Visit note: the automation department of a battery cell factory. They want a driverless floor vehicle that fetches rolls of electrode foil and separator from holding stations and takes them to the winders. They will build about 20 a year for their own lines and look after them with their own fitters. It is a middle-priced machine; a stopped line costs them more than a dear bearing.

**The roll:** up to 300 kg and 600 mm across. Its core has a 76 mm bore, is 95 mm outside and 410 to 800 mm long, and stands at least 35 mm out of the roll at each end. Nothing may touch the foil.

**The station:** it holds the roll by pegs in the core's bore, with the axis 1,530 mm above the floor and along the direction of travel. Below the roll the way is free. The pegs let go once the roll has been raised 15 mm. The bore must stay free.

**Driving**
- 1 m/s with the load, both ways alike, turning on the spot
- Magnetic tape in sealed concrete, with dips up to 5 mm
- The vehicle may stop 20 mm off to the side and must correct that itself
- At most 1,650 mm long, 1,300 mm wide and 750 kg empty, for the aisles and the service hoist

**Handling:** the full lifting stroke in under 20 s. The load must stay up when power fails. With flat batteries, a fitter must be able to lower the roll and free the vehicle for towing.

**People** walk in the same aisles. ISO 3691-4 applies, including a person lying on the floor. Moving parts within reach must not crush fingers.

**Supply:** an hour of running between charges, and charging without anyone plugging it in.

The hall is dry and clean. Worn wheels must be changeable on site. Processes and suppliers are open.

# The design

**Getting under the roll**

A 600 roll with its axis at 1,530 has its belly at 1,230. I must pass below that, then raise the core to at least 1,545. Only the core may be touched, so a trough under the belly is out. A mandrel pushed into the core from one end is out too: the pegs occupy the bore, and 800 of mandrel ahead of the body would leave 850 of the permitted length for wheels, batteries and counterweight.

So the vehicle drives lengthwise under the roll and takes the core's two ends in facing cradles. With the lift down the core's axis lies at 1,220. A stroke of 330 brings it to 1,550, which is 20 above the station.

**Wheels that keep their grip**

Turning on the spot and running both ways alike call for two driven wheels at mid-length, with four swivel casters at the corners. Six wheels fixed rigidly would leave the driven ones hanging in the first dip. Each therefore sits on a swing arm with 10 mm of travel each way.

- **Spring:** 27 N/mm, compressed by 42, gives 1.13 kN. The lever of 340 to 200 makes that 1.93 kN at the wheel, and the unit's own weight brings it to about 2.1 kN.
- **Stopping:** I count on 980 kg laden. At 1.5 m/s² each wheel must hold 980 × 1.5 / 2 = 735 N, or 73 N m on a radius of 100. A 400 W servo through 30:1 gives 32 N m rated and 96 peak, at 100 rpm or 1.05 m/s.
- **Friction:** the pivot is only 65 high, so braking takes just 735 × 65 / 200 = 240 N off the wheel. That asks for a friction of 0.4 on the level. In a 5 mm dip the spring gives 390 N less at the wheel and the need rises to 0.5.

Tipping is no danger. Even if all the mass sat at the raised roll's height, braking would shift its line of action by 1,550 × 1.5 / 9.81 = 237, and the nearest caster contact is 460 from the middle.

The reducer's shaft only turns the hub. Two 6008 bearings on a separate carrier take the weight. A worn wheel is unscrewed through a hole in the side tube, slid outward and lifted out through the deck.

**A low lift that holds itself**

The lift carries table, fixture, cradles and roll, about 590 kg or 5.8 kN. A scissor with 700 arms folded to 100 would start with 5.8 / tan 8.2° = 40 kN in its actuator. Four screw jacks share the load at about 1.5 kN each. Their Tr20 × 4 spindles lock themselves, and the motor has a brake as well.

One 750 W servo drives all four through three bevel gearboxes and six shafts. It gives 2.39 × 2π × 6 / 0.004 × 0.27 = 6.1 kN at 20 mm/s. That is a thin continuous margin, with three times as much for short peaks.

Four hardened 30 mm posts in long ball bushings take the side load. Raised and braking, each sees about 220 N on a lever of 335, which is 28 MPa.

All seven gear units stand in 2 mm seats milled in one set-up into a 12.7 mm base, so the shafts lie in line. Base, table and fixture frame carry no welds that could pull the seats out of true.

**Finding and holding the core**

A vehicle with two driven wheels cannot move sideways, so the fixture does, by 25 each way on two size 25 rails. A 100 W servo on a 20 × 5 ball screw gives 360 N, against roughly 50 N of rail friction.

The cradles must suit cores from 410 to 800. With one fixed and one moving cradle, the shortest roll would sit nearly 200 off the lift's centre. A screw with right- and left-hand threads moves both instead. The core stops stand from 403 to 803 apart. In a stop at 1.5 m/s² the roll pushes one cradle with 450 N; the spring brake on the screw, 0.8 N m, holds 0.8 × 2π / 0.005 = 1,000 N even if the belt breaks.

Each core end lies in a 120° aluminium seat with acetal liners. Behind it a stop meets the core's wall and leaves the bore free. The cradle is a 9.5 mm steel plate with two ribs. Just above the ribs it sees at most 150 N m, about 24 MPa, even if weight and push are counted as bending it the same way.

Four screwed-on prongs stand on each cradle. The inner pair fences in a core end that has ridden up over its stop. They cost height: a 600 roll clears them by 11, where the plate alone would leave some 30.

**Fingers, feet and people lying down**

The plates pass the side beams with 27 between them, and the carriages and screws run under covers. Safety edges run round the body and under the beams and end bars. Scanners in the bumper look out 173 above the floor and reach 800 ahead. At 1.05 m/s the vehicle uses 160 to react and 1.05² / 3 = 0.37 m to stop.

Two places can still crush a hand: the core's end, where seat and stop close on it, and the cradles' feet, which run 12 above the lids. A guard there would be in the way of core or cradle, so the movement stops instead. A scanner on each side cover looks along the side, 258 above the floor. While lift, side shift or cradles move, these two and the scanners in the bumpers watch 1.4 m round the vehicle and stop all three drives when someone steps in.

- **At the sides:** ISO 13855 allows 1,200 − 0.4 × 258 = 1,097 for a reaching arm. Reacting and stopping take 0.25 s, in which a person walks 400, and a scanner may misjudge the distance by 100. The body covers 240 of that sum, so 1,357 are needed.
- **At the ends:** the lower scanners make it 1,131 + 400 + 100 − 266 = 1,365.

The side scanners stand 50 out from the covers, 38 further than the side edges. While the vehicle drives, they therefore watch a strip of 150 beside it. They sit 20 higher than the charging contacts, so a charger's contacts pass below them.

**Making twenty a year**

At this volume I want no press tools. The chassis is S235 plate and hollow section, sawn or laser-cut and welded; most of its threads are drilled afterwards, so weld distortion doesn't move them. Covers are laser-cut and bent sheet. Hubs, pins and carriers are turned, and housings and seats are milled from aluminium. The bumpers, 40 a year and curved two ways, are ABS thermoformed over one male tool. Motors, jacks, rails, screws and controls are bought.

**Power and cables**

Two lithium titanate packs in series give 50.6 V and 22 Ah, 1.1 kWh. Rolling takes about 0.3 kW and the controls at most 0.24, so two hours. Contacts on the right side charge it at a station.

Five cables hang to the table in an energy chain of radius 100. Three go on to the fixture in a level half circle that rolls with the side shift. Each cradle has a small chain of its own.

**Assembly and service**

Drive units, lift, fixture and cradles are built on the bench. The lift drops onto four shimmed columns, then come the top plate, the fixture and finally the covers. Batteries lift out through the front panel, and the controls face the rear one. With flat packs, 24 V at a service socket releases the brakes that a key selector names, and a long 6 mm key winds the lift at 1.5 turns per millimetre.

**Check against the brief**

- Payload 300 kg: met on paper, with 1.5 kN on jacks rated for 10 and 24 MPa in the cradle plates; a load test is due.
- Cores of 410 to 800: to be tested. The range of 403 to 803 covers them, but the longest core has only 1.5 free at each end, so the vehicle must stop that exactly along its path. This is the tightest demand in the design. If docking can't hold it, the cradles must open wider.
- Passing under the roll: met by 11 when centred, and by almost 7 when 20 off to the side. A high spot in the floor eats into that.
- Nothing touching the foil: met by 3, since the seat takes 32 of the 35 that the core stands out.
- Raising by 15: met on a level floor, 20. In a 5 mm dip just 15 are left, with nothing for tolerances. That stays open: the buyer must be asked for a level floor under the station, or the stroke must grow.
- Side correction of 20: met, 25.
- Magnetic tape: a guide sensor at each end reads it; its range, with 5 more in a dip, is to be checked.
- Stroke under 20 s: met, 16.5 s. With 6.1 kN against 5.8, the motor's heating is to be worked out from the lifts per hour, then tested.
- 1 m/s, both ways, and turning on the spot: met, 1.05.
- Stopping in 5 mm dips: to be tested, since it needs a friction of 0.5. If tyre and floor give less, the springs must be stronger.
- Size: met, 1,469 by 1,250 over edges and side scanners.
- Empty mass under 750 kg: my first estimate is 600, but a sum over the pieces comes nearer 680, which is what the 980 laden rests on. That leaves about a tenth on an estimate, so it isn't shown: lugs, plugs and cable ties must be added, and the vehicle weighed.
- One hour of running: met on paper, two hours. Charging unattended: met by the side contacts.
- Changing wheels on site: met on paper, as a 200 × 60 wheel passes the deck's 210 × 70 opening; to be tried.
- Holding the load without power: met, as the motor's brake alone holds 3.2 × 2π × 6 / 0.004 = 30 kN. Lowering by hand and towing: met, but the full stroke takes 495 turns, with the release button held meanwhile.
- Fingers: met between cradles and beams, with 25 or more. Not yet certain at the core itself and under the cradles' feet: the scanners watch 1,400 and 1,365 are needed, but 0.28 s instead of 0.25 would be too long. That time must be measured, and the fields widened if it is longer. People passing in the aisle will interrupt a transfer. To be tested at a station: its own feet must be left out of the fields, and nobody may be able to stand unseen behind them.
- ISO 3691-4: the stopping distance fits the field, and at 173 the scanners see a 200 test piece lying ahead. The side scanners look over it, so the lower fields must be worked out for turning on the spot; the whole safety chain is to be tested.
- Cost: not costed; all pieces must be priced before release.

design.py (build123d, millimetres) builds the pieces and their assembly, and ends with product, the parts list, where each made piece names the folder of its shop programs. Its other words: bodies: what moves as one, the first standing still; joins: how the copies of a body hold; joints: a tree, each at 0 in the pose drawn; stops: copies that meet at the end of a range; couples: gears, screws, belts and cables; rolls: how it runs on the floor; springs: their two ends; cables: drawn only; order: each copy with the way it comes from, and how far; show: about six seconds of the product at work; along: threaded on before the wire is fixed; carries: the load of its use; yearly: how many are made in a year; spec: the ratings, loads, sizes and flows of such a product; drives: what moves each axis; tools: tool points with their payload. Part 1 of 6:

FILE: design.py
"""Roll-carrying guided vehicle: two drive wheels, a lift, a side shift and two cradles. The front faces -y;
the rear and the left side are the front and the right side turned by 180 degrees, but the drive units are mirrored."""

import math
from contextlib import contextmanager
from functools import cache

from build123d import *


# Stock sheet and plate
THIN, SHEET, PANEL, STRAP = 1.21, 1.52, 1.9, 3.04
PAD_T, KEEPER_T, PLATE, THICK, HEAVY = 3.42, 4.76, 9.53, 12.7, 15.88
BEND_R, STRAP_R = 2, 4
PITCH = {3: 0.5, 4: 0.7, 5: 0.8, 6: 1, 8: 1.25, 10: 1.5, 12: 1.75}
CLEAR = {3: 3.4, 4: 4.5, 5: 5.5, 6: 6.6, 8: 9, 10: 11, 12: 13.5}
WIDE_CLEAR = {4: 5.5, 5: 6.6}  # for screws into the welded chassis, whose threads are drilled in a jig after welding
CLINCH_HOLE = {3: 4.2, 4: 5.4, 5: 6.4, 6: 8.7}
SINK, SEAT_R, SEAT_PLAY = 2, 8, 0.1  # milled seats in plate: depth, corner radius, and play across what they locate
DOWEL_D, DOWEL_L, GROMMET_HOLE = 8, 20, 26
FINGER_GAP = 25  # ISO 13854: what closes no further than this crushes no finger


def four(u, v):
    return [(-u, -v), (u, -v), (u, v), (-u, v)]


def ring_of(circle, count, start=45):
    turns = [math.radians(start + 360 * k / count) for k in range(count)]
    return [(circle / 2 * math.cos(t), circle / 2 * math.sin(t)) for t in turns]


def around(centres, pattern):
    return [(x + u, y + v) for x, y in centres for u, v in pattern]


def both_ends(points):
    return [*points, *((-x, -y) for x, y in points)]


def tan(angle):
    return math.tan(math.radians(angle))


def sin(angle):
    return math.sin(math.radians(angle))


def cos(angle):
    return math.cos(math.radians(angle))


# Body
HALF_W, NOSE, RIM_Z, HEM_Z = 575, 645, 600, 30
FLAT, FACET, CORNER_R = 410, 15, 85
CORNER_RUN = CORNER_R * tan((90 - FACET) / 2)
FACET_L = (HALF_W - FLAT) / cos(FACET) - CORNER_RUN
SIDE_END = NOSE - (HALF_W - FLAT) * tan(FACET) - CORNER_RUN
RIM_IN, RIM_SIDE, WELL_GAP, SEAM = 510, 15, 7, 0.6
TOP_Z = RIM_Z - SHEET - STRAP
RIM_SCREWS = [(x, -560) for x in (-350, 0, 350)]
ANTENNA, ANTENNA_SLOT = (-450, -595), 24
SEAL_Z, SEAL_H, SEAL_T, SEAL_X = 368, 7, 2, 396  # the black strip under the front panel
FRONT_SILL = SEAL_Z + SEAL_H + 8
DOOR_X, DOOR_TOP, DOOR_LAP = 404, 594, 20
DOOR_SCREWS = [(s * (DOOR_X - DOOR_LAP / 2), z) for s in (-1, 1) for z in (392, 480, 570)]
REAR_DOOR_Z, REAR_SILL = 277, 285
REAR_DOOR_SCREWS = [(s * (DOOR_X - DOOR_LAP / 2), z) for s in (-1, 1) for z in (300, 435, 570)]
KEY_SWITCH_AT, RESET_AT, SELECTOR_AT, KNOB_D = (-230, 430), (-285, 430), (0, 330), 44  # as seen from behind
SCREEN_AT, WINDOW_X, WINDOW_Z, SOUNDER_AT = (198, 495), 334, 428, (162, 298)
STOP_AT, LAMP_AT, EYE_AT = (66, 545), (60, 440), (66, 286)  # along the facet, height
GUARD_FROM, GUARD_H, GUARD_WRAP, GUARD_SCREWS = 45, 160, 62, [(78, -66), (78, 66)]
BUTTON_HOLE = 22.3  # IEC 60947-5-1 push button
# Panel units: bezel width and height, body width and height, depth, screw holes
SCREEN = (68, 92, 56, 62, 22, ((0, -39), (0, 39)))
WINDOW = (84, 62, 54, 48, 20, ((-35, 0), (35, 0)))
LAMP = (74, 48, 40, 34, 20, ((-28, 0), (28, 0)))
EYE = (20, 48, 13, 22, 20, ((0, -18), (0, 18)))
SOUNDER = (56, 24, 24, 16, 20, ((-19, 0), (19, 0)))
BEZEL = 8
LINK_AT, RELEASE_AT, SOCKET_AT, CHARGE_AT = (-185, 238), (-265, 238), (-95, 238), (-215, 158)  # on the right side: y, height
CHARGE_L, CHARGE_H, CHARGE_T, CHARGE_R, CHARGE_GAP, CONTACT = 190, 44, 15.5, 10, 1.5, (62, 22, 8)
CONTACT_Y, CHARGE_SCREW_Y, CHARGE_WAY, CHARGE_BORE = 38, 84, 20.5, (8, 4.5)
CONTACT_SINK, CONTACT_R, CONTACT_PLAY, CONTACT_EDGE = 5, 4, 0.2, 1.5
CONTACT_SCREWS, CONTACT_BORE = (-21, 21), (9, 6.5)
TAIL_D, TAIL_L, TAIL_NOSE, TAIL_PIN = 12, 34, (8, 6), (8, 26)  # an 8 mm plug pin
CHARGE_SOCKET, CHARGE_FLANGE, FLANGE_BORE = (20, 70), (26, 2), (27, 2.5)

# Chassis
CASTER_H, CASTERS, CASTER_HOLES = 165, four(350, 500), four(40, 52.5)
CASTER_R, CASTER_TRAIL, CASTER_PLATE = 62.5, 40, 6
DECK_Z = CASTER_H + HEAVY
DECK_TOP = DECK_Z + PLATE
TUBE_W, TUBE_H, TUBE_WALL, CROSS_Y = 60, 120, 4, 345
SIDE_X = HALF_W - SHEET
TUBE_X, TUBE_Z, SIDE_TUBE_L = SIDE_X - TUBE_W / 2, DECK_Z - TUBE_H / 2, 1060
CROSS_TUBE_L = 2 * (SIDE_X - TUBE_W)
JACK_PAD, JACK_PAD_Y, TOW_D = (35, 80, 40), 400, 20
POST, POST_WALL, POST_Y = 40, 5, (-480, 0, 480)
POST_X, POST_L, SLING_IN = SIDE_X - POST / 2, TOP_Z - THICK - DECK_TOP, 6.5
SLING_POINTS = [(s * (POST_X - SLING_IN), y) for s in (-1, 1) for y in POST_Y]  # the corner ones take M10 swivel eyes to hoist the vehicle
COVER_SCREW_Z, BAND_SCREW_Y = (225, 560), (-450, -150, 150, 450)
BAY, TONGUE = (400, 560), (340, 702)
FOOT_Y = -622
FOOT_SCREWS, FOOT_PINS = [(x, FOOT_Y) for x in (-330, -130, 130, 330)], [(-230, FOOT_Y), (230, FOOT_Y)]
LEDGE_SCREWS = [(s * x, y) for s in (-1, 1) for x, y in ((275, -590), (490, -560))]
LEAD_RISER, CHARGE_RISER = (490, -520), 470
GUIDE_SCREWS, GUIDE_Y, GUIDE_Z, GUIDE_HOLES = [(-40, -585), (40, -585)], -610, 42, (-55, 55)
EARTH_AT = (0, 85)
TROUGH_W, TROUGH_H, TROUGH_X, TROUGH_L, SHORT_TROUGH_L = 60, 30, 235, 660, 110
FRONT_TROUGH, SIDE_TROUGH, WHEEL_LANE, TROUGH_GATE = (315, -470), (360, -125), 50, 50

LEDGE_T, LEDGE_R, DRAFT = 3.3, 12, 2.6
LEDGE_Z = DECK_TOP + LEDGE_T
BUMPER_NOSE, BUMPER_FLAT, BUMPER_FACET, BUMPER_R = 725, 360, 12, 95
BUMPER_RUN = BUMPER_R * tan((90 - BUMPER_FACET) / 2)
BUMPER_FACET_L = (HALF_W - BUMPER_FLAT) / cos(BUMPER_FACET) - BUMPER_RUN
BUMPER_SIDE = BUMPER_NOSE - (HALF_W - BUMPER_FLAT) * tan(BUMPER_FACET) - BUMPER_RUN
RECESS_AT, RECESS_L, RECESS_IN, RECESS_DEEP, RECESS_R = 84, 132, 46, 36, 6
SCAN_Z, SCAN_SLOT = 173, (108, 17, 8)  # a corner scanner looks out of each recess, below the 200 test piece of ISO 3691-4
CORNER_SCANNER, CORNER_SCANNERS, CORNER_SCANNER_Z = (50, 70), [(-425, -630), (425, -630)], SCAN_Z - 58
CORNER_SCANNER_HOLES, SCANNER_BRACKET_HOLES = [(-15, 20), (15, 20)], [(-15, 41), (15, 41)]
SIDE_SCANNER_AT, SCANNER_LEAD = (-370, 200), (16, 30)  # the same scanner on a side cover: y and foot; its lead's hole, and that hole's height over the foot
NOTCH_D, NOTCH_Z = 25, 39
SCANNER_AT, SCANNER_EAR = (-125, -681), 43
BAND_Z, BAND_H, BAND_T, BAND_GROOVE, BAND_POINT = 78, 66, 12, 12, 22
EDGE_Z, EDGE_H, EDGE_T, EDGE_LEAD = 68, 16, 9, 60
STAY_X, STAY_W, STAY_R, STAY_LOW, STAY_HOLES = 225, 160, 6, 56, [(-40, -682), (40, -682)]
BAND_LEAD, CORNER_LEAD, LEAD_WAY = (-500, 52), (-570, BAND_Z), 9

# Drive units
WHEEL_X, WHEEL_R, WHEEL_W, WHEEL_RATIO = 380, 100, 60, 30
ARM_X, PIVOT, SPRING_Y, SWING = 320, (-200, 65), 140, 2.9  # both arms trail, from low pivots, so that both wheels brake alike
ARM_IN, ARM_OUT = ARM_X - HEAVY / 2, ARM_X + HEAVY / 2
PIN_D, BUSH_D, BUSH_FLANGE, BOSS_D, BOSS_L, RUN = 20, 24, 2, 42, 80, 0.05
LUG_X = BOSS_L / 2 + BUSH_FLANGE + 0.4
FORK, FORK_Z, FORK_SCREWS, FORK_DOWELS = (124, 96), DECK_Z - THICK, four(26, 30), [(0, -36), (0, 36)]
PIN_L, PIN_SLOT = 128, 5.5
KEEPER_SCREWS = [(-16, 19), (16, 19)]
PILOT_D, REDUCER_HOLES = 80, ring_of(100, 4)  # 90 frame planetary reducer
SEAT_Z, SEAT_T, SPIGOT_H = 72, 8, 12
SPRING_D, SPRING_WIRE, SPRING_COILS, SPRING_L, SPRING_FREE = 52, 7, 10, 120, 162  # 27 N/mm: 2.1 kN on the wheel
SPRING_Z = SEAT_Z + SEAT_T
SPRING_RUN = round((SPRING_Y - PIVOT[0]) * sin(SWING))
POT_FLANGE, POT_LID, POT_HOLES, POT_SLOT = 8, 6, ring_of(88, 4), (30, 14)
POT_H = SPRING_Z + SPRING_L + POT_LID - DECK_TOP
BOLT_D, BOLT_L, BOLT_THREAD, BUFFER_WASHER_T = 12, 150, 16, 3
BUFFER_H, BUMP_L = BOLT_L + SPIGOT_H - SPRING_L - POT_LID - SPRING_RUN - BUFFER_WASHER_T, SPRING_L - SPIGOT_H - SPRING_RUN
BEARING, HUB_SEAT = (40, 68, 15), 67.98  # 6008-2RS; its turning outer rings are an N7 press fit in the hub
HUB_X, HUB_D, HUB_LIP, BEARING_GAP, CAP_RING = WHEEL_X - WHEEL_W / 2, 156, 8, 18, 2.5
RIM_BORE, RIM_D, RIM_WEB, RIM_CIRCLE, HUB_FLANGE = 104, 168, 10, 130, 24
RIM_HOLES = ring_of(RIM_CIRCLE, 6, 30)
BEARING_X = HUB_X + HUB_LIP
STACK_END = BEARING_X + 2 * BEARING[2] + BEARING_GAP
HUB_L = STACK_END + CAP_RING - HUB_X
CARRIER_FLANGE, LOCK_NUT_T, AXLE_D, CAP_T, CAP_L, CAP_BOSS = 10, 11, 22, 10, 41, 30
CAP_HOLES, HUB_TAP = ring_of(86, 6, 0), 17
REDUCER_L = 110

# Lift
# With the lift down, the prongs pass 11 under a roll of 600 whose core hangs 1530 high; the last 20 of the stroke lift it off.
LIFT, OVERRUN, STOP_RING_H = 330, 5, 16
TABLE_TOP, TABLE, SKIRT_TOP, SKIRT_H = 618, (440, 400), 644, 390
TABLE_Z = TABLE_TOP - THICK
SKIRT_SCREWS, SKIRT_SIDE_SCREWS, SKIRT_SCREW_Z, SKIRT_TAP = (-280, 0, 280), (-320, -40), TABLE_Z + THICK / 2, 10
# Six hatches in the skirt open the lift drive, behind the service panels and the side covers. Behind the front panel, a slot lets a
# long 6 mm key into a jack's worm at any height: 1.5 turns wind the lift by 1 mm, with 2.3 N m at most.
SKIRT_HATCH, SKIRT_OPENING, SKIRT_HATCH_SCREWS, SKIRT_HATCH_Y, SKIRT_HATCH_Z = (320, 188), (280, 168), four(150, 70), -175, 486
WINDING_KEY, WINDING_SLOT = 6, 8
GUIDE_D, GUIDES, GUIDE_FIT = 30, four(390, 270), 0.02
BUSHING_D, BUSHING_L, BUSHING_FLANGE, BUSHING_HOLES = 45, 123, (74, 10), ring_of(60, 4)  # LMF30L ball bushing
SOCKET_D, SOCKET_L, SOCKET_FLOOR, SOCKET_SINK, STOP_WASHER_T = 50, 45, 10, 4, 7.94
SOCKET_Z = TABLE_Z + SOCKET_SINK
BUSHING_Z = SOCKET_Z - SOCKET_L - OVERRUN - BUSHING_L
BASE_Z, BASE = BUSHING_Z + BUSHING_FLANGE[1] - SINK, (432, 385)
BASE_TOP = BASE_Z + THICK
GEAR_Z, SPINDLE_Z = BASE_TOP - SINK, TABLE_Z + SINK
GUIDE_Z0 = BUSHING_Z - LIFT - OVERRUN - STOP_RING_H
GUIDE_L = SOCKET_Z - SOCKET_FLOOR - GUIDE_Z0
COLUMN, COLUMN_WALL, COLUMNS, SHIM_T = 60, 4, four(GUIDES[2][0], CROSS_Y), 2
COLUMN_L = BASE_Z - SHIM_T - PLATE - DECK_TOP
LINE, WORM_OFFSET, SHAFT_H, SHAFT_D, STUB, KEY, KEY_L = 280, 30, 41, 14, 69, 5, 16  # DIN 6885 key 5 x 5
COUPLING_D, COUPLING_L, SPIDER, SLIDE_ON = 40, 56, 12, 28
SHAFT_Z, LINE_SHAFT_L, KEY_AT = GEAR_Z + SHAFT_H, LINE - 2 * (STUB + SPIDER), 58
JACKS, JACK_W, JACK_OFF, GEARBOX_HOLES = four(LINE + WORM_OFFSET, LINE), 90, -10, four(30, 30)
JACK_HOLES = [(x, y) for x in (-46, 27) for y in (-34, 34)]
WORM_RATIO, JACK_LEAD, LANTERN, SPINDLE_HEAD = 6, 4, 85, (44, 25)
# Each limit switch trips halfway between the end of the stroke and the stop; the lift's see the edges of a stop washer.
LIFT_SWITCH_Z = (GUIDE_Z0 - STOP_WASHER_T - OVERRUN / 2, GUIDE_Z0 + LIFT + OVERRUN / 2)
SWITCH_L, SWITCH_W, SWITCH_T, SWITCH_HOLES, SWITCH_GAP = 40, 18, 19, (-12, 12), 2

# Size 25 rails and flanged blocks (HGW25), 20 x 5 ball screws with BK15 and BF15 supports
RAIL_W, RAIL_H, RAIL_PITCH, RAIL_FLOOR, BLOCK_H, BLOCK_W, BLOCK_L = 23, 22, 60, 13, 36, 70, 84
BLOCK_BODY, BLOCK_HOLES = (60, 48), four(22.5, 28.5)  # along, across
RAIL_GROOVE = RAIL_W + RUN
BALL_LEAD, CENTRE_H, SUPPORT_W, SUPPORT_HOLES, NUT_D, NUT_HOLES = 5, 28, 70, 27, 36, ring_of(47, 4)
FIXED_L, FLOATING_L, HOUSING_L, HOUSING_W, HOUSING_LOW, HOUSING_HOLES = 27, 20, 40, 62, 24, four(22, 11)
MOUNT_T, MOUNT_W, MOUNT_H, MOUNT_HOLES, MOUNT_WAY = 12, SUPPORT_W, 50, 29, 6.6  # M5 in 6.6 sets the belt's tension
SHIFT, END_RUN, END_BUFFER, SHIFT_RAIL_Y, SHIFT_RAIL_L, SHIFT_BLOCK_X = 25, 3, 8, 230, 640, 230
SHIFT_RAIL_HOLES, SHIFT_RAIL_Z = [RAIL_PITCH * k for k in range(-5, 6)], TABLE_TOP - SINK
SHIFT_X, SHIFT_Z, SHIFT_SUPPORT, SHIFT_MOTOR = 40, TABLE_Z + SINK - CENTRE_H, 100, 182
SHIFT_SWITCHES = [(s * (SHIFT_BLOCK_X - BLOCK_BODY[0] / 2 - SHIFT - END_RUN / 2), SHIFT_RAIL_Y + BLOCK_BODY[1] / 2 + SWITCH_GAP + SWITCH_L / 2)
                  for s in (-1, 1)]  # they see the carriages' steel bodies
NUT_FLANGE, NUT_TAP, HOUSING_TAP, BUFFER_TAP, LEAD_IN = 10, 17, 15, 10, 0.5
# Servos: frame, length, pilot, bolt circle, screw, shaft, shaft length
SERVO_100, SERVO_400, SERVO_750 = (40, 130, 30, 46, 4, 8, 30), (60, 150, 50, 70, 5, 14, 30), (80, 175, 70, 90, 6, 19, 35)
SERVO_FLANGE = 8

# Fixture
FRAME_Z = SHIFT_RAIL_Z + BLOCK_H - SINK
FRAME_TOP, BED_TOP, BED_W, RAIL_X, RAIL_L = FRAME_Z + THICK, 704, 30, 370, 940
BED_Z, CRADLE_RAIL_Z, BED_BOLTS, BED_WAY = FRAME_TOP - SINK, BED_TOP - SINK, (-420, -240, 0, 240, 420), (180, 678)
RAIL_HOLES = [RAIL_PITCH * (k + 0.5) for k in range(-8, 8)]
FOOT_Z = CRADLE_RAIL_Z + BLOCK_H - SINK
FOOT_TOP, FOOT_X, FOOT_OUT, FOOT_IN = FOOT_Z + THICK, RAIL_X + BLOCK_W / 2 + 5, 455, 285
SPREAD, CLOSE = 10, 190
BEAM_IN, BEAM_OUT, BEAM_L, BEAM_TOP, BEAM_LOW, BEAM_STEP, BEAM_EAR, BEAM_LIP = 310, 510, 980, 785, 614, 626, 55, 754
FOOT_END = math.floor(BEAM_L / 2 - SHEET - FINGER_GAP - SPREAD - END_RUN)  # inside the beams
CRADLE_BLOCKS = [(s * RAIL_X, BLOCK_L / 2 - FOOT_END + k * (BLOCK_L + 2)) for s in (-1, 1) for k in (0, 1)]
FRAME_END = RAIL_L / 2 + 3
END_BAR_Z, END_BAR_TOP, BED_SCREW_Z = FRAME_Z, 703, 674  # the slot over it, under 20 high, lets no hand in
END_EDGE_SCREWS, END_EDGE_FLAP = [(x, 636) for x in (-230, 0, 230)], 3
END_TONGUE, END_EDGE_BACK = (245, 627), TABLE[1] + 6
SCREW_Z, NUT_Y, FIXED_Y, FLOATING_Y = FRAME_TOP - SINK + CENTRE_H, 330, 398, -395
# The cradles' stops stand under the lids, out of reach: the outer one meets the nut housing, the inner one the nut's flange.
CRADLE_STOP, CRADLE_STOP_SLOT, CRADLE_STOP_HOLES, CRADLE_BUFFERS = (104, 40), 24, [(-42, 0), (42, 0)], (-24, 24)
CRADLE_STOPS_Y = [run - NUT_Y + s * (HOUSING_L / 2 + END_RUN + END_BUFFER + THICK / 2) for s, run in ((-1, -SPREAD), (1, CLOSE + NUT_FLANGE))]
BRAKE_Y, BRAKE_L, BRAKE_SHAFT = -424, 30, 10
BELT_CENTRES, BELT_Y, BELT_W, MOTOR_Y = 90.5, 442, 10, 420
PULLEY_D, PINION_D = 46.6, 22.7  # 5M pulleys, 30 and 15 teeth
GUARD_X, GUARD_Y, GUARD_TOP, GUARD_WALL, GUARD_EAR = (-109, 30), (432.5, 454), 718, 2, 4
BELT_GUARD_SCREWS = [(GUARD_X[0] - 12, BELT_Y), (GUARD_X[1] + 12, BELT_Y)]
CRADLE_SWITCHES = [(HOUSING_W / 2 + SWITCH_GAP + SWITCH_L / 2, run + s * (HOUSING_L + END_RUN) / 2 - NUT_Y)
                   for s, run in ((-1, -SPREAD), (1, CLOSE))]  # they see the front nut housing
SPACER_L, LID_X, LID_GAP, LID_HEM, NECK, NECK_H = 60, 304, 8, 684, 6, 8  # the lids leave a gap too narrow for a finger
LID_Z, LID_JOINT = FRAME_TOP + SPACER_L, 262
INNER_LID_SCREWS = [(x, s * y) for s in (-1, 1) for x, y in ((-45, 200), (-128, 192))]
OUTER_LID_SCREWS = [(x, s * 230) for s in (-1, 1) for x in (-200, -285)]
END_LID_SCREWS = [(-45, -272), (-285, -272), (-150, -465), (-285, -465)]
CHAIN_X, CHAIN_W, CHAIN_H, CHAIN_L, CHAIN_FIXED = -160, 45, 14, 380, -135
CHAIN_END, CHAIN_END_HOLES, CHAIN_TROUGH_W, CHAIN_TROUGH_L = (48, 30), [(-15, 0), (15, 0)], 76, 358
CHAIN_MOVING, CHAIN_TROUGH_HOLES = -FOOT_IN - CHAIN_END[1] / 2, [(0, -172), (0, 172)]
CHAIN_R, CRADLE_LEAD_D = (FOOT_TOP - FRAME_TOP - SHEET) / 2, 5.5
CHAIN_BEND = (CHAIN_L - math.pi * CHAIN_R + CHAIN_FIXED + CHAIN_MOVING + CHAIN_END[1]) / 2
LID_SLOT = (CHAIN_W + 6, CLOSE / 2 + 50)
BEAM_EDGE_Z, BEAM_EDGE_H, BEAM_EDGE_T, BEAM_EDGE_FLAP = 605, 35, 7, (4, 1)
BRACKET_X, BRACKET_Y, BRACKET_W, BRACKET_ARM, BRACKET_TAP = FOOT_X + FINGER_GAP + 1, 230, 45, 21, 10
BRACKET_FEET, BEAM_SCREWS = [(BRACKET_X + 9, 0), (BRACKET_X + BRACKET_W - 9, 0)], (448, 490)
BEAM_POST_FOOT, BEAM_POST_W, BEAM_POST_HOLES = (80, 16), 24, (-RAIL_PITCH / 2, RAIL_PITCH / 2)
DOCK_X, DOCK_Z, DOCK_Y, DOCK, DOCK_HOLES = 268, 674, -530, (80, 46, 47), (-14, 14)
DOCK_SCREWS, DOCK_SCREW_Z, DOCK_WAY = (-22, 22), 691, 9

# Cradles
CRADLE_Y, CRADLE_X, SHOULDER_Z = 445, 283, 1005
CRADLE_IN = CRADLE_Y - PLATE
CROWN = [(CRADLE_X, SHOULDER_Z), (243, SHOULDER_Z), (224, 1045), (208, 1110), (182, 1124), (196, 1147), (172, 1172),
         (132, 1138), (116, 1160), (104, 1197), (74, 1206)]
CROWN_V, VEE = 1163, 120
PRONG_L, PRONG_W, PRONG_HEAD, PRONG_T, PRONG_HOLES, PRONG_EDGE = 100, 26, 36, 19.05, (0, 28), 1.5
PRONGS = [(99, 1113, 96), (150, 1124, 44)]  # first screw, and the slope
PRONG_SINK, PRONG_BORE = 8, 14.5
SEAT_X, SEAT_D, SEAT_LOW, SEAT_V, SEAT_SCREWS, SEAT_SLOT = 62, 32, 1104, 1156, [(-35, 1124), (35, 1124)], 18
CORE_STOP_D, CORE_STOP_TOP, CORE_STOP_R = 44, 1198, 41  # it sets the seat 24 proud of the covers, and its lip meets the core's end
SEAT_Y, SEAT_SLOT_DEPTH, SEAT_TAP, SEAT_SINK = CRADLE_IN - CORE_STOP_D - SEAT_D / 2, 6, 11, 15
LINER_L, LINER_T, LINER_AT, LINER_HOLES, LINER_SINK = 54, 8, 42, (-15, 15), 10
CORE_R, CORE_GAP, CORE_SENSOR_L, CORE_TIP = 47.5, 3, 66, 6  # a 3 inch core that stands 35 or more out of the roll
CORE_Z = SEAT_V + (LINER_T + CORE_R) / sin(VEE / 2)
CORE_SENSOR_Z = CORE_Z - CORE_R - CORE_GAP - CORE_TIP
RIB_X, RIB_D, RIB_NECK, NECK_TOP, NECK_X = 195, 48, 34, 1094, 204
RIB_SCREWS, NECK_SCREWS, RIB_TAP = (800, 960), (1030, 1068), 10
COVER_FLAT, LOOP_AT, NECK_WAY = 232, (CHAIN_X, 775), (0, 1076)
HATCH = (-190, 100, 919, 1098)
HATCH_SCREWS = [(x, z) for x in (HATCH[0] + 8, HATCH[1] - 8) for z in (HATCH[2] + 22, HATCH[3] - 22)]
CRADLE_EYES, CRADLE_EYE_HOLES = [(116, 1089), (127, 900)], (-11, 11)
BOX_X, BOX_D, BOX_Z, BOX_TOP, BOX_SLOT, BOX_SLOT_Y = 115, 175, 780, 888, (40, 8), -565
BOX_SCREWS, BOX_SIDE_SCREWS, BOX_WAY = around([(0, 834)], four(97, 34)), [(-585, 800), (-485, 868)], (0, 840)
BOARD_T, BOARD_R, STANDOFF_L, HEADER_H = 1.6, 3, 8, 8
CRADLE_BOARD, CRADLE_BOARD_HOLES, CRADLE_BOARD_Y = (100, 70), four(45, 30), -545
CRADLE_PLUGS = {"trunk": (0, 27), "sensors": [(26, -27), (0, -27), (-26, -27)]}

# Supply and controls
# The packs stand behind the front panel and lift out through it; the control panel faces the taller rear panel.
PACK, PACK_GAP, PACK_Y, TRAY_LIP = (247, 188, 165), 8, -504, 18  # SCiB pack
PACKS_X, TRAY_HOLES = [s * (PACK[0] + PACK_GAP) / 2 for s in (-1, 1)], [(-80, 20), (80, 20)]
TRAY_SCREWS, TRAY_PAD_Y = around([(x, PACK_Y) for x in PACKS_X], TRAY_HOLES), (-28, 90)
TRAY_Z = DECK_TOP + PAD_T
PACK_TOP = TRAY_Z + PANEL + PACK[2]
STRAP_W, ROD_X, ROD_L, FUSE_X = 60, 270, 200, 150
PANEL_Y, PANEL_X, PANEL_Z, SHELF = POST_Y[2] + POST / 2 + PANEL, 568, (226, 584), (525, 66)
PANEL_SCREW_Z, TIE_SLOT, TIE_PITCH = (260, 530), (8, 3), 90
DRIVES_X, DRIVE_Z, DRIVE_H, DRIVE_HOLES = [-352 + 62 * k for k in range(5)], 365, 130, [(0, -72), (0, 72)]
PRECHARGE_X, CONTACTORS_X, ISOLATOR_X, POWER_Z, POWER_H, POWER_HOLES = 40, (110, 180, 250), 330, 350, 66, [(0, -42), (0, 42)]
DIN_X, DIN_L, DIN_Z, DIN_SCREWS = 69, 650, 508, (-315, 0, 315)  # EN 60715 rail, 35 x 7.5
SHORT_DIN_X, SHORT_DIN_L, SHORT_DIN_SCREWS = -28, 92, (-36, 36)  # level with the drives
# On the rail: middle, width, height, depth
DIN_UNITS = {"Signal terminals": (-166, 170, 60, 50), "Safety controller": (-45, 68, 100, 88), "Converter": (19, 55, 100, 88), "Power terminals": (95, 90, 60, 50),
             "Control fuse": (152, 18, 80, 70), "Diode module": (176, 24, 90, 70), "Controller": (270, 160, 90, 78), "Wireless client": (372, 40, 90, 78)}
SHORT_DIN_UNITS = {"Brake module": (-56, 36, 90, 78), "Breakers": (-10, 54, 90, 78)}
OUTPUT_BOARD, OUTPUT_BOARD_HOLES, OUTPUT_BOARD_AT = (110, 80), four(50, 35), (-318, 515)
OUTPUT_PLUGS = {"supply": (-44, 18), "inputs": (0, 32), "outputs": (0, -32)}
PANEL_WAY_Z, SIGNAL_WAYS, RETURN_WAY, DATA_WAY = 247, [(-197, 450), (-135, 450)], (127, 438), (290, 440)
RELEASE_WAY, ENCODER_WAY, CAMERA_WAY, SCANNER_WAY = (-46, PANEL_WAY_Z), (-45, 434), (235, 440), (-470, 470)
PANEL_WAYS = [(x, PANEL_WAY_Z) for x in (*DRIVES_X, CONTACTORS_X[2], ISOLATOR_X)] + [*SIGNAL_WAYS, RETURN_WAY, DATA_WAY, RELEASE_WAY, ENCODER_WAY, CAMERA_WAY, SCANNER_WAY]
JUNCTION, JUNCTION_EAR = (76, 50, 34), 46
# The fixture's two boxes, under the outer lids. Sockets: across, the end that they are in, height
FIXTURE_BOX, FIXTURE_BOX_AT, FIXTURE_BOX_HOLES, SOCKET_RIM = (90, 110, 50), (-251, 45), [(0, -65), (0, 65)], 4
BOX_SOCKETS = {"trunk": (-28, -1, 25), "beam edge": (3, -1, 14), "end edge": (3, -1, 37), "cradle": (28, -1, 14), "brake": (28, -1, 37),
               "outer": (0, 1, 25), "inner": (28, 1, 25)}
CAMERA_SWITCH, CAMERA_SWITCH_AT, CAMERA_SWITCH_HOLES = (130, 44, 26), (-112, -235), [(-71, 0), (71, 0)]
CAMERA_PORTS = [(21 * (k - 2.5), 0) for k in range(6)]  # supply, two front cameras, uplink, two rear cameras
# Distributors: eight M12 sockets, 27 apart, and the trunk's M23 socket; each end has one on the ledge and one under the top plate
DISTRIBUTOR, DISTRIBUTOR_HOLES, TRUNK_PORT = (150, 54, 22), [(-82, 0), (82, 0)], (55, 0)
PORTS = [(22 - 27 * column, row * 13.5) for column in range(4) for row in (-1, 1)]
LOW_DISTRIBUTOR, HIGH_DISTRIBUTOR = (375, -578), (337, -600)
# An energy chain hangs from lift base and table, through the deck's bay, with five cables side by side. Its radius is 11 times the thickest.
LIFT_CHAIN_X, LIFT_CHAIN_Y, LIFT_CHAIN_R, LIFT_CHAIN_W, LIFT_CHAIN_H, LIFT_CHAIN_L = -65, 131, 100, 96, 18, 825
CABLE_PITCH, CABLE_GRIP, LIFT_CHAIN_HOLES = 12, 9, [(-39, 0), (39, 0)]
HANGER_REACH, HANGER_DROP, HANGER_HOLES = 62, 75, [(-50, -35), (-50, 35)]
TABLE_JUNCTION = (LIFT_CHAIN_X + LIFT_CHAIN_R, 287)
# The fixture's three cables go on between table and frame, in a level half circle of radius 107 to 131 that rolls with the side shift.
BOW_X, BOW_Y, COMB, COMB_WAY, COMB_HOLES = 135, LIFT_CHAIN_Y - CABLE_PITCH, (12, 60, 24), (FRAME_Z - TABLE_TOP) / 2, [(0, -24), (0, 24)]
TABLE_COMBS, FRAME_COMBS = [(105, BOW_Y)], [(75, -BOW_Y), (-65, -BOW_Y)]
# Cleats: place, and the way from the cable to the screw
CLEAT_H, CLEAT_WAY, CLEAT_SCREW = 22, 15, 10
TABLE_CLEATS = [((-175, LIFT_CHAIN_Y + CABLE_PITCH), (0, 1)), ((TABLE_JUNCTION[0], 207), (1, 0))]
FRAME_CLEATS = [((-105, 178), (1, 0))]


# ---------------------------------------------------------------- features

CUT = Mode.SUBTRACT
X, Y, Z = Vector(1, 0, 0), Vector(0, 1, 0), Vector(0, 0, 1)
AXES = {"X": X, "Y": Y, "Z": Z}
UPWARD = (Align.CENTER, Align.CENTER, Align.MIN)


def spot(axis, along, u, v):
    """A point on an axis-parallel line; u and v are the other two coordinates in the order x, y, z."""
    return Vector({"X": (along, u, v), "Y": (u, along, v), "Z": (u, v, along)}[axis])


def block(x0, x1, y0, y1, z0, z1, mode=Mode.ADD):
    with Locations(((x0 + x1) / 2, (y0 + y1) / 2, (z0 + z1) / 2)):
        Box(abs(x1 - x0), abs(y1 - y0), abs(z1 - z0), mode=mode)


def rounds(d, axis, a, b, at=((0, 0),), mode=Mode.ADD):
    with Locations(*(Plane(spot(axis, min(a, b), u, v), z_dir=AXES[axis]) for u, v in at)):
        Cylinder(d / 2, abs(b - a), align=UPWARD, mode=mode)


def holes(d, axis, a, b, at=((0, 0),)):
    rounds(d, axis, a, b, at, CUT)


def blind_taps(d, axis, mouth, depth, at=((0, 0),)):
    """Blind threads, to depth from the mouth (negative: against the axis), over the tap drill and its point."""
    way, core = math.copysign(1, depth), d - PITCH[d]
    floor = mouth + depth + way * 3 * PITCH[d]
    holes(d, axis, mouth, mouth + depth, at)
    holes(core, axis, mouth, floor, at)
    with Locations(*(Plane(spot(axis, floor, u, v), z_dir=AXES[axis] * way) for u, v in at)):
        Cone(core / 2, 0, core / 2 / tan(59), align=UPWARD, mode=CUT)


def window(plane, w, h, r, at, depth, mode=CUT):
    """Rounded rectangles on a plane, cut (or raised) along its normal."""
    with BuildSketch(plane) as sketch:
        with Locations(*at):
            RectangleRounded(w, h, r)
    extrude(sketch.sketch, amount=depth, dir=plane.z_dir, mode=mode)


def seats(z, depth, length, width, at, r=SEAT_R):
    """Milled seats in a plate's face at z; a negative depth goes down."""
    window(Plane.XY.offset(z), length, width, r, at, depth)


def turned(profile, mode=Mode.ADD):
    """A closed profile of (diameter, z), revolved about z."""
    with BuildSketch(Plane.XZ) as sketch:
        Polygon(*((d / 2, z) for d, z in profile), align=None)
    revolve(sketch.sketch, Axis.Z, mode=mode)


def fold(edge, angle, straight, t=SHEET, r=BEND_R):
    """A bend and the flat after it, on a sheet's edge (one end, other end, outward, inward normal); the ends lie on
    the inner face, and a negative angle folds outward. Gives the new edge."""
    a, b, out, up = (Vector(v) for v in edge)
    if angle < 0:
        a, b, out, up = fold((a - up * t, b - up * t, out, -up), -angle, straight, t, r)
        return a - up * t, b - up * t, out, -up
    on = lambda radius, turn, run=0: a + out * (radius * sin(turn) + run * cos(turn)) + up * (r - radius * cos(turn) + run * sin(turn))
    lines = [Edge.make_three_point_arc(on(k, 0), on(k, angle / 2), on(k, angle)) for k in (r, r + t)]
    lines += [Edge.make_line(on(r, 0), on(r + t, 0)), Edge.make_line(on(r, angle, straight), on(r + t, angle, straight))]
    lines += [Edge.make_line(on(k, angle), on(k, angle, straight)) for k in (r, r + t) if straight]
    extrude(Face(Wire.combine(lines)[0]), amount=(b - a).length, dir=(b - a).normalized())
    end = on(r, angle, straight)
    return end, end + b - a, out * cos(angle) + up * sin(angle), up * cos(angle) - out * sin(angle)


def cleat_screws(cleats):
    return [(x + CLEAT_SCREW * u, y + CLEAT_SCREW * v) for (x, y), (u, v) in cleats]


def plan(inset=0, nose=NOSE, flat=FLAT, facet=FACET, r=CORNER_R):
    """The body's outline seen from above, or the bumper's."""
    w, n, f = HALF_W - inset, nose - inset, flat - inset * tan(facet / 2)
    side = n - (w - f) * tan(facet)
    half = [(-w, -side), (-f, -n), (f, -n), (w, -side)]
    with BuildSketch() as sketch:
        Polygon(*both_ends(half), align=None)
        fillet([v for v in sketch.vertices() if abs(v.X) > w - 1], r - inset)
    return sketch.sketch


def facet_plane(side, along, height, proud=0, nose=NOSE, flat=FLAT, facet=FACET):
    """The outside of the front's right (1) or left (-1) facet: x to the right, y up."""
    out = Vector(side * sin(facet), -cos(facet), 0)
    at = Vector(side * (flat + along * cos(facet)), -nose + along * sin(facet), height) + out * proud
    return Plane(at, x_dir=(cos(facet), side * sin(facet), 0), z_dir=out)


def front_plane(x, z, y=-NOSE):
    return Plane((x, y, z), x_dir=X, z_dir=-Y)


def side_plane(y, z):
    return Plane((HALF_W, y, z), x_dir=Y, z_dir=X)


def bore_on(plane, d, at=((0, 0),), depth=4):
    """Holes through the sheet that lies behind a plane."""
    with Locations(*(plane * Pos(u, v, -depth) for u, v in at)):
        Cylinder(d / 2, depth + 1, align=UPWARD, mode=CUT)


def unit_cutout(plane, unit):
    window(plane.offset(1), unit[2] + 1, unit[3] + 1, 2, [(0, 0)], -5)
    bore_on(plane, CLEAR[3], unit[5])


def box_tube(w, h, wall, length):
    """Cold-formed hollow section along z."""
    window(Plane.XY, w, h, 2 * wall, [(0, 0)], length, Mode.ADD)
    window(Plane.XY, w - 2 * wall, h - 2 * wall, wall, [(0, 0)], length)


# ---------------------------------------------------------------- covers

KNEE = BEND_R + SHEET


def hood(sill, door_screws, front):
    """The front or the rear wall, with its facets and rolled corners; its foot slides onto two pins."""
    top, lead = RIM_Z - SHEET, KNEE * tan(FACET / 2)
    flange_x, back, slot = 370, -NOSE + SHEET, DOWEL_D / 2 + 0.1
    with BuildPart() as part:
        block(lead - FLAT, FLAT - lead, -NOSE, back, LEDGE_Z, top)
        for s in (-1, 1):
            edge = fold(((s * (FLAT - lead), back, LEDGE_Z), (s * (FLAT - lead), back, top), X * s, Y), FACET, FACET_L - lead)
            fold(edge, 90 - FACET, 0, r=CORNER_R - SHEET)
        block(-flange_x, flange_x, -NOSE, back, LEDGE_Z, LEDGE_Z + KNEE, CUT)
        for s in (-1, 1):
            block(s * flange_x, s * (flange_x + 2), -NOSE, back, LEDGE_Z, LEDGE_Z + KNEE + 2, CUT)
        fold(((-flange_x, back, LEDGE_Z + KNEE), (flange_x, back, LEDGE_Z + KNEE), -Z, Y), 90, 32)
        holes(CLINCH_HOLE[6], "Z", LEDGE_Z, LEDGE_Z + SHEET, FOOT_SCREWS)
        with BuildSketch(Plane.XY.offset(LEDGE_Z)):
            with Locations(*FOOT_PINS):
                Circle(slot)
                Polygon((-slot, 0), (slot, 0), (slot, 6), (slot + 8, 14), (-slot - 8, 14), (-slot, 6), align=None)
        extrude(amount=SHEET, mode=CUT)
        opening_top = DOOR_TOP - 12
        window(front_plane(0, (sill + opening_top) / 2), 2 * (DOOR_X - DOOR_LAP), opening_top - sill, 2, [(0, 0)], -SHEET)
        holes(CLINCH_HOLE[4], "Y", -NOSE, back, door_screws)
        if front:
            unit_cutout(front_plane(*SOUNDER_AT), SOUNDER)
        for s in (-1, 1):
            bore_on(facet_plane(s, *STOP_AT), BUTTON_HOLE)
            unit_cutout(facet_plane(s, *LAMP_AT), LAMP)
            unit_cutout(facet_plane(s, *EYE_AT), EYE)
            for along, up in GUARD_SCREWS:
                bore_on(facet_plane(s, along, EYE_AT[1] + up), CLINCH_HOLE[4])
    return part.part


@cache
def make_end_cover():
    return hood(FRONT_SILL, DOOR_SCREWS, True)


@cache
def make_rear_cover():
    return hood(REAR_SILL, REAR_DOOR_SCREWS, False)


def rim_deck(antenna):
    with BuildPart() as part:
        extrude(plan(), amount=SHEET)
        block(-HALF_W, HALF_W, -RIM_IN, NOSE, 0, SHEET, CUT)
        for s in (-1, 1):
            block(s * (HALF_W - RIM_SIDE - SEAM), s * HALF_W, -SIDE_END, 0, 0, SHEET, CUT)
        holes(CLEAR[4], "Z", 0, SHEET, RIM_SCREWS)
        if antenna:
            holes(12.5, "Z", 0, SHEET, [ANTENNA])
    return part.part


@cache
def make_front_rim():
    return rim_deck(True)


@cache
def make_rear_rim():
    return rim_deck(False)


FRONT_UNITS = {"Touch screen": (SCREEN, SCREEN_AT), "Status display": (WINDOW, (WINDOW_X, WINDOW_Z)), "Optical link": (WINDOW, (-WINDOW_X, WINDOW_Z))}
REAR_UNITS = {"Sounder": (SOUNDER, (SOUNDER_AT[0], REAR_SILL + 25))}
REAR_BUTTONS = {"Key switch": KEY_SWITCH_AT, "Reset button": RESET_AT, "Release selector": SELECTOR_AT}


def service_panel(low, screws_at, units, ways=()):
    with BuildPart() as part:
        window(front_plane(0, (low + DOOR_TOP) / 2, 0), 2 * DOOR_X, DOOR_TOP - low, 3, [(0, 0)], SHEET, Mode.ADD)
        holes(CLEAR[4], "Y", -SHEET, 0, screws_at)
        for unit, at in units.values():
            unit_cutout(front_plane(*at, -SHEET), unit)
        for d, at in ways:
            holes(d, "Y", -SHEET, 0, at)
    return part.part


@cache
def make_front_panel():
    return service_panel(SEAL_Z + SEAL_H, DOOR_SCREWS, FRONT_UNITS)


@cache
def make_rear_panel():
    """The isolator's knob stands through it."""
    return service_panel(REAR_DOOR_Z, REAR_DOOR_SCREWS, REAR_UNITS, [(BUTTON_HOLE, REAR_BUTTONS.values()), (KNOB_D + 4, [(-ISOLATOR_X, POWER_Z)])])


@cache
def make_corner_guard():
    """Lies on the right facet, x along it from the sensor's slot; turned over, it serves the left."""
    end = FACET_L - EYE_AT[0]
    with BuildPart() as part:
        block(GUARD_FROM - EYE_AT[0], end, -GUARD_H / 2, GUARD_H / 2, 0, THIN)
        fold(((end, -GUARD_H / 2, 0), (end, GUARD_H / 2, 0), X, -Z), GUARD_WRAP, 0, THIN, CORNER_R + 0.1)
        unit_cutout(Plane.XY.offset(THIN), EYE)
        holes(CLEAR[4], "Z", 0, THIN, [(along - EYE_AT[0], up) for along, up in GUARD_SCREWS])
    return part.part


def side_cover(charging):
    end = SIDE_END - SEAM
    with BuildPart() as part:
        block(SIDE_X, HALF_W, -end, end, HEM_Z, RIM_Z - KNEE)
        fold(((SIDE_X, -end, RIM_Z - KNEE), (SIDE_X, end, RIM_Z - KNEE), Z, -X), 90, RIM_SIDE - KNEE)
        holes(WIDE_CLEAR[5], "X", SIDE_X, HALF_W, [(y, z) for y in POST_Y for z in COVER_SCREW_Z])
        holes(WIDE_CLEAR[4], "X", SIDE_X, HALF_W, [(y, BAND_Z) for y in BAND_SCREW_Y])
        holes(LEAD_WAY, "X", SIDE_X, HALF_W, [BAND_LEAD])
        holes(CLEAR[4], "X", SIDE_X, HALF_W, around([SIDE_SCANNER_AT], CORNER_SCANNER_HOLES))
        holes(SCANNER_LEAD[0], "X", SIDE_X, HALF_W, [(SIDE_SCANNER_AT[0], SIDE_SCANNER_AT[1] + SCANNER_LEAD[1])])
        if charging:
            unit_cutout(side_plane(*LINK_AT), SOUNDER)
            holes(BUTTON_HOLE, "X", SIDE_X, HALF_W, [RELEASE_AT, SOCKET_AT])
            holes(NOTCH_D, "X", SIDE_X, HALF_W, [(CHARGE_AT[0], HEM_Z)])
            window(side_plane(*CHARGE_AT), CHARGE_L + 2 * CHARGE_GAP, CHARGE_H + 2 * CHARGE_GAP, CHARGE_R + CHARGE_GAP, [(0, 0)], -SHEET)
    return part.part


@cache
def make_right_cover():
    """It comes off over the charging block, which stays on the side tube."""
    return side_cover(True)


@cache
def make_left_cover():
    return side_cover(False)


HIGH_STUDS = around([HIGH_DISTRIBUTOR], DISTRIBUTOR_HOLES)


@cache
def make_top_plate():
    with BuildPart() as part:
        extrude(plan(4), amount=STRAP)
        window(Plane.XY, *(2 * (size + WELL_GAP) for size in TABLE), 6, [(0, 0)], STRAP)
        window(Plane.XY, ANTENNA_SLOT, 100 + ANTENNA_SLOT, 10, [(ANTENNA[0], ANTENNA[1] - 50)], STRAP)
        holes(CLEAR[10], "Z", 0, STRAP, SLING_POINTS)
        holes(CLINCH_HOLE[4], "Z", 0, STRAP, both_ends(RIM_SCREWS))
        holes(4, "Z", 0, STRAP, both_ends(HIGH_STUDS))
    return part.part


def bumper_plan(inset):
    return plan(inset, BUMPER_NOSE, BUMPER_FLAT, BUMPER_FACET, BUMPER_R)


def bumper_plane(side, along, height, proud=0):
    return facet_plane(side, along, height, proud, BUMPER_NOSE, BUMPER_FLAT, BUMPER_FACET)


def scan_plane(side):
    """Just in front of a recess's back wall, at the middle of its slot."""
    return bumper_plane(side, RECESS_AT, SCAN_Z, -RECESS_IN)


@cache
def bumper_body(inset, low):
    """The solid behind the bumper's skin (inset 0) or behind its inner face, from the height low upward."""
    top = LEDGE_Z - inset
    with BuildPart() as part:
        loft([Pos(0, 0, z) * bumper_plan(inset + (z - BAND_Z) * tan(DRAFT)) for z in (low, top)], ruled=True)
        fillet(part.edges().group_by(Axis.Z)[-1], LEDGE_R - inset)
        block(-HALF_W - 20, HALF_W + 20, -SIDE_END + 60, BUMPER_NOSE + 20, low, top, CUT)
        for s in (-1, 1):
            floor = bumper_plane(s, RECESS_AT, LEDGE_Z - RECESS_DEEP - inset, -RECESS_IN - inset)
            with BuildPart(mode=Mode.PRIVATE) as scoop:
                with BuildSketch(Plane(floor.origin, x_dir=floor.x_dir, z_dir=Z)):
                    with Locations((0, -50)):
                        RectangleRounded(RECESS_L + 2 * inset, 100, 10 + inset)
                extrude(amount=50, taper=-5)
                fillet(scoop.edges().group_by(Axis.Z)[0], 6 + inset)
            before = part.part
            add(scoop.part, mode=CUT)
            fillet(new_edges(before, scoop.part, combined=part.part), RECESS_R - inset)
    return part.part


SCANNER_SCREWS = around([SCANNER_AT], [(-SCANNER_EAR, 0), (SCANNER_EAR, 0)])
LOW_SCREWS = around([LOW_DISTRIBUTOR], DISTRIBUTOR_HOLES)
BUMPER_DRILLED = [(CLEAR[6], FOOT_SCREWS + LEDGE_SCREWS), (CLEAR[8], FOOT_PINS), (16, [SCANNER_AT]), (CLEAR[5], SCANNER_SCREWS), (CLEAR[4], LOW_SCREWS)]
BUMPER_FACE_HOLES = [(NOTCH_D, 0, NOTCH_Z), (LEAD_WAY, EDGE_LEAD, EDGE_Z)]


@cache
def make_bumper():
    with BuildPart() as part:
        add(bumper_body(0, HEM_Z))
        add(bumper_body(LEDGE_T, HEM_Z - 10), mode=CUT)
        block(-HALF_W - 20, HALF_W + 20, -SIDE_END - SEAM, 0, 0, RIM_Z, CUT)
        for d, at in BUMPER_DRILLED:
            holes(d, "Z", DECK_TOP - 1, LEDGE_Z, at)
        for d, x, z in BUMPER_FACE_HOLES:
            holes(d, "Y", -BUMPER_NOSE - 5, -BUMPER_NOSE + 10, [(x, z)])
        holes(LEAD_WAY, "X", -HALF_W - 5, HALF_W + 5, [CORNER_LEAD])
        for s in (-1, 1):
            window(scan_plane(s), *SCAN_SLOT, [(0, 0)], -2 * LEDGE_T)
    return part.part


@cache
def make_scanner_bracket():
    """Hangs a corner scanner under the deck; the scanner's axis is z."""
    knee, w = BEND_R + PANEL, CORNER_SCANNER[0] / 2
    back = w + PANEL
    with BuildPart() as part:
        block(-w, w, w, back, CORNER_SCANNER_Z + 8, DECK_Z - knee)
        fold(((-w, back, DECK_Z - knee), (w, back, DECK_Z - knee), Z, Y), 90, 20, PANEL)
        holes(CLEAR[5], "Z", DECK_Z - PANEL, DECK_Z, SCANNER_BRACKET_HOLES)
        holes(CLEAR[4], "Y", w, back, around([(0, CORNER_SCANNER_Z)], CORNER_SCANNER_HOLES))
    return part.part


@cache
def make_bumper_stay():
    """Backs the shell behind its safety edge."""
    knee, w, under = STAY_R + KEEPER_T, STAY_W / 2, DECK_Z - KEEPER_T
    start = -BUMPER_NOSE + LEDGE_T + 1 + (DECK_Z - knee - BAND_Z) * tan(DRAFT) + knee
    with BuildPart() as part:
        block(-w, w, start, STAY_HOLES[0][1] + 15, under, DECK_Z)
        fold(((-w, start, under), (w, start, under), -Y, -Z), 90 - DRAFT, DECK_Z - knee - STAY_LOW, KEEPER_T, STAY_R)
        holes(CLEAR[6], "Z", under, DECK_Z, STAY_HOLES)
    return part.part


SKIRT_HATCHES = [front_plane(0, SKIRT_HATCH_Z, -TABLE[1] - THIN),
                 *(Plane((s * (TABLE[0] + THIN), SKIRT_HATCH_Y, SKIRT_HATCH_Z), x_dir=Y * s, z_dir=X * s) for s in (-1, 1))]

@cache
def make_skirt():
    """Half of the black skirt that rises with the table; it is longer than the stroke."""
    (u, v), low = TABLE, SKIRT_TOP - SKIRT_H
    inner = u - BEND_R
    with BuildPart() as part:
        block(-inner, inner, -v - THIN, -v, low, SKIRT_TOP)
        for s in (-1, 1):
            fold(((s * inner, -v, low), (s * inner, -v, SKIRT_TOP), X * s, Y), 90, v - BEND_R - SEAM, THIN)
        holes(CLEAR[5], "Y", -v - THIN, -v, [(x, SKIRT_SCREW_Z) for x in SKIRT_SCREWS])
        holes(CLEAR[5], "X", -u - THIN, u + THIN, [(y, SKIRT_SCREW_Z) for y in SKIRT_SIDE_SCREWS])
        window(front_plane(LINE, low, -v), WINDING_SLOT, 2 * (SHAFT_Z + OVERRUN + WINDING_SLOT - low), 3, [(0, 0)], THIN)
        for plane in SKIRT_HATCHES:
            window(plane, *SKIRT_OPENING, 10, [(0, 0)], -THIN)
            bore_on(plane, CLINCH_HOLE[4], SKIRT_HATCH_SCREWS)
    return part.part


@cache
def make_skirt_hatch():
    with BuildPart() as part:
        window(Plane.XY, *SKIRT_HATCH, 6, [(0, 0)], THIN, Mode.ADD)
        holes(CLEAR[4], "Z", 0, THIN, SKIRT_HATCH_SCREWS)
    return part.part


BEAM_END = BEAM_L / 2 - SHEET
BEAM_COVER_SCREWS = [(x, s * BRACKET_Y) for x in BEAM_SCREWS for s in (-1, 1)] + [(RAIL_X, 0)]


@cache
def make_beam_cover():
    x0, x1, under, knee_z = BEAM_IN + KNEE, BEAM_OUT - KNEE, BEAM_TOP - SHEET, BEAM_TOP - KNEE
    with BuildPart() as part:
        block(x0, x1, -BEAM_END, BEAM_END, under, BEAM_TOP)
        fold(((x0, -BEAM_END, under), (x0, BEAM_END, under), -X, -Z), 90, knee_z - BEAM_LIP)
        fold(((x1, -BEAM_END, under), (x1, BEAM_END, under), X, -Z), 90, knee_z - BEAM_STEP)
        for s in (-1, 1):
            block(BEAM_OUT - SHEET, BEAM_OUT, s * (BEAM_L / 2 - BEAM_EAR), s * BEAM_END, BEAM_LOW, BEAM_STEP)
        holes(CLEAR[5], "Z", under, BEAM_TOP, BEAM_COVER_SCREWS)
    return part.part


@cache
def make_beam_end():
    with BuildPart() as part:
        block(BEAM_IN, BEAM_OUT, 0, SHEET, BEAM_LOW, BEAM_TOP)
        fillet(part.edges().filter_by(Axis.Y), KNEE)
    return part.part


@cache
def make_dock_bracket():
    knee, w = STRAP_R + STRAP, DOCK[0] / 2
    back = -FRAME_END - PLATE
    with BuildPart() as part:
        block(-w, w, DOCK_Y - DOCK[1] / 2 - 3, back - knee, DOCK_Z - STRAP, DOCK_Z)
        fold(((-w, back - knee, DOCK_Z), (w, back - knee, DOCK_Z), Y, Z), 90, END_BAR_TOP - DOCK_Z - STRAP_R, STRAP, STRAP_R)
        holes(CLEAR[6], "Z", DOCK_Z - STRAP, DOCK_Z, [(x, DOCK_Y) for x in DOCK_HOLES])
        holes(CLEAR[5], "Y", back - STRAP, back, [(x, DOCK_SCREW_Z) for x in DOCK_SCREWS])
        holes(DOCK_WAY, "Y", back - STRAP, back, [(0, DOCK_SCREW_Z)])
    return part.part


# ---------------------------------------------------------------- cradles (drawn as the front one)

PRONG_PLACES = [(s * x, z, 90 + s * (slope - 90)) for s in (-1, 1) for x, z, slope in PRONGS]
PRONG_SCREWS = [(x + run * cos(slope), z + run * sin(slope)) for x, z, slope in PRONG_PLACES for run in PRONG_HOLES]
FOOT_BLOCK_SCREWS = around(CRADLE_BLOCKS, [(across, along) for along, across in BLOCK_HOLES])


@cache
def make_cradle_plate():
    x0, x1, z0, z1 = HATCH
    slit = 10
    with BuildPart() as part:
        with BuildSketch(Plane.XZ) as outline:
            right = [(CRADLE_X, FOOT_TOP), *CROWN]
            Polygon(*right, (0, CROWN_V), *((-x, z) for x, z in reversed(right)), align=None)
            fillet([v for v in outline.vertices() if v.Y > FOOT_TOP + 1], 6)
        extrude(amount=PLATE)
        window(Plane.XZ, x1 - x0 - 40, z1 - z0 - 16, 5, [((x0 + x1) / 2, (z0 + z1) / 2 - 12)], PLATE)
        window(Plane.XZ, x1 - x0 - 8, slit, 4, [((x0 + x1) / 2 + 4, z0 - slit / 2 + 1)], PLATE)
        holes(8, "Y", -PLATE, 0, PRONG_SCREWS + SEAT_SCREWS)
        holes(5, "Y", -PLATE, 0, BOX_SCREWS)
        holes(4, "Y", -PLATE, 0, HATCH_SCREWS + around(CRADLE_EYES, [(0, z) for z in CRADLE_EYE_HOLES]))
        holes(7, "Y", -PLATE, 0, CRADLE_EYES)
        holes(32, "Y", -PLATE, 0, [BOX_WAY])
    return part.part


# The seats of the carriages and of the nut housing: length along x, width, places
FOOT_SEATS = [(BLOCK_W + SEAT_PLAY, FOOT_OUT - FOOT_IN + 2 * SEAT_R + 2, [(s * RAIL_X, -(FOOT_OUT + FOOT_IN) / 2) for s in (-1, 1)]),
              (HOUSING_W + SEAT_PLAY, HOUSING_L + 2 * SEAT_R + 2, [(0, -NUT_Y)])]


@cache
def cradle_foot_blank():
    with BuildPart() as part:
        window(Plane.XY, 2 * FOOT_X, FOOT_OUT - FOOT_IN, 3, [(0, -(FOOT_OUT + FOOT_IN) / 2)], THICK, Mode.ADD)
        window(Plane.XY, 2 * (FOOT_X - CRADLE_X - 8), 20, 3, [(s * FOOT_X, -FOOT_END - 10) for s in (-1, 1)], THICK)
        holes(CLEAR[8], "Z", 0, THICK, FOOT_BLOCK_SCREWS)
        holes(CLEAR[6], "Z", 0, THICK, around([(0, -NUT_Y)], HOUSING_HOLES))
        holes(4, "Z", 0, THICK, around([(CHAIN_X, CHAIN_MOVING)], CHAIN_END_HOLES))
    return part.part


@cache
def make_cradle_foot():
    with BuildPart() as part:
        add(cradle_foot_blank())
        for seat in FOOT_SEATS:
            seats(0, SINK, *seat)
    return part.part


@cache
def make_cradle_rib():
    step = SHOULDER_Z - 6
    with BuildPart() as part:
        with BuildSketch(Plane.YZ) as outline:
            Polygon((0, FOOT_TOP), (RIB_D, FOOT_TOP), (RIB_D, step), (RIB_NECK, step), (RIB_NECK, NECK_TOP - 8), (0, NECK_TOP - 8), align=None)
            fillet([v for v in outline.vertices() if v.X > 1 and v.Y > FOOT_TOP + 1], 4)
        extrude(amount=PLATE / 2, both=True)
        blind_taps(4, "Y", RIB_D, -RIB_TAP, [(0, z) for z in RIB_SCREWS])
        blind_taps(4, "Y", RIB_NECK, -RIB_TAP, [(0, z) for z in NECK_SCREWS])
    return part.part


@cache
def make_cradle_cover():
    """The bevelled cover on the inner side, with its lid; y = 0 is the cradle plate."""
    low, knee_z = FOOT_TOP + 5, SHOULDER_Z - KNEE
    wing = (RIB_D - 3) / sin(45)
    with BuildPart() as part:
        block(-COVER_FLAT, COVER_FLAT, RIB_D, RIB_D + SHEET, low, knee_z)
        for s in (-1, 1):
            fold(((s * COVER_FLAT, RIB_D, low), (s * COVER_FLAT, RIB_D, knee_z), X * s, -Y), 45, wing)
        fold(((-COVER_FLAT, RIB_D, knee_z), (COVER_FLAT, RIB_D, knee_z), Z, -Y), 90, 1)
        with BuildSketch(Plane.XY.offset(SHOULDER_Z - SHEET)):
            start = RIB_D - BEND_R - 1
            Polygon((-COVER_FLAT, start), (-COVER_FLAT - start + 1, 1), (COVER_FLAT + start - 1, 1), (COVER_FLAT, start), align=None)
        extrude(amount=SHEET)
        window(Plane.XY.offset(SHOULDER_Z), 2 * (NECK_X - SHEET), 2 * RIB_NECK + 1, 1, [(0, 0)], -SHEET)
        holes(CLEAR[4], "Y", RIB_D, RIB_D + SHEET, [(s * RIB_X, z) for s in (-1, 1) for z in RIB_SCREWS])
        holes(GROMMET_HOLE, "Y", RIB_D, RIB_D + SHEET, [LOOP_AT])
    return part.part
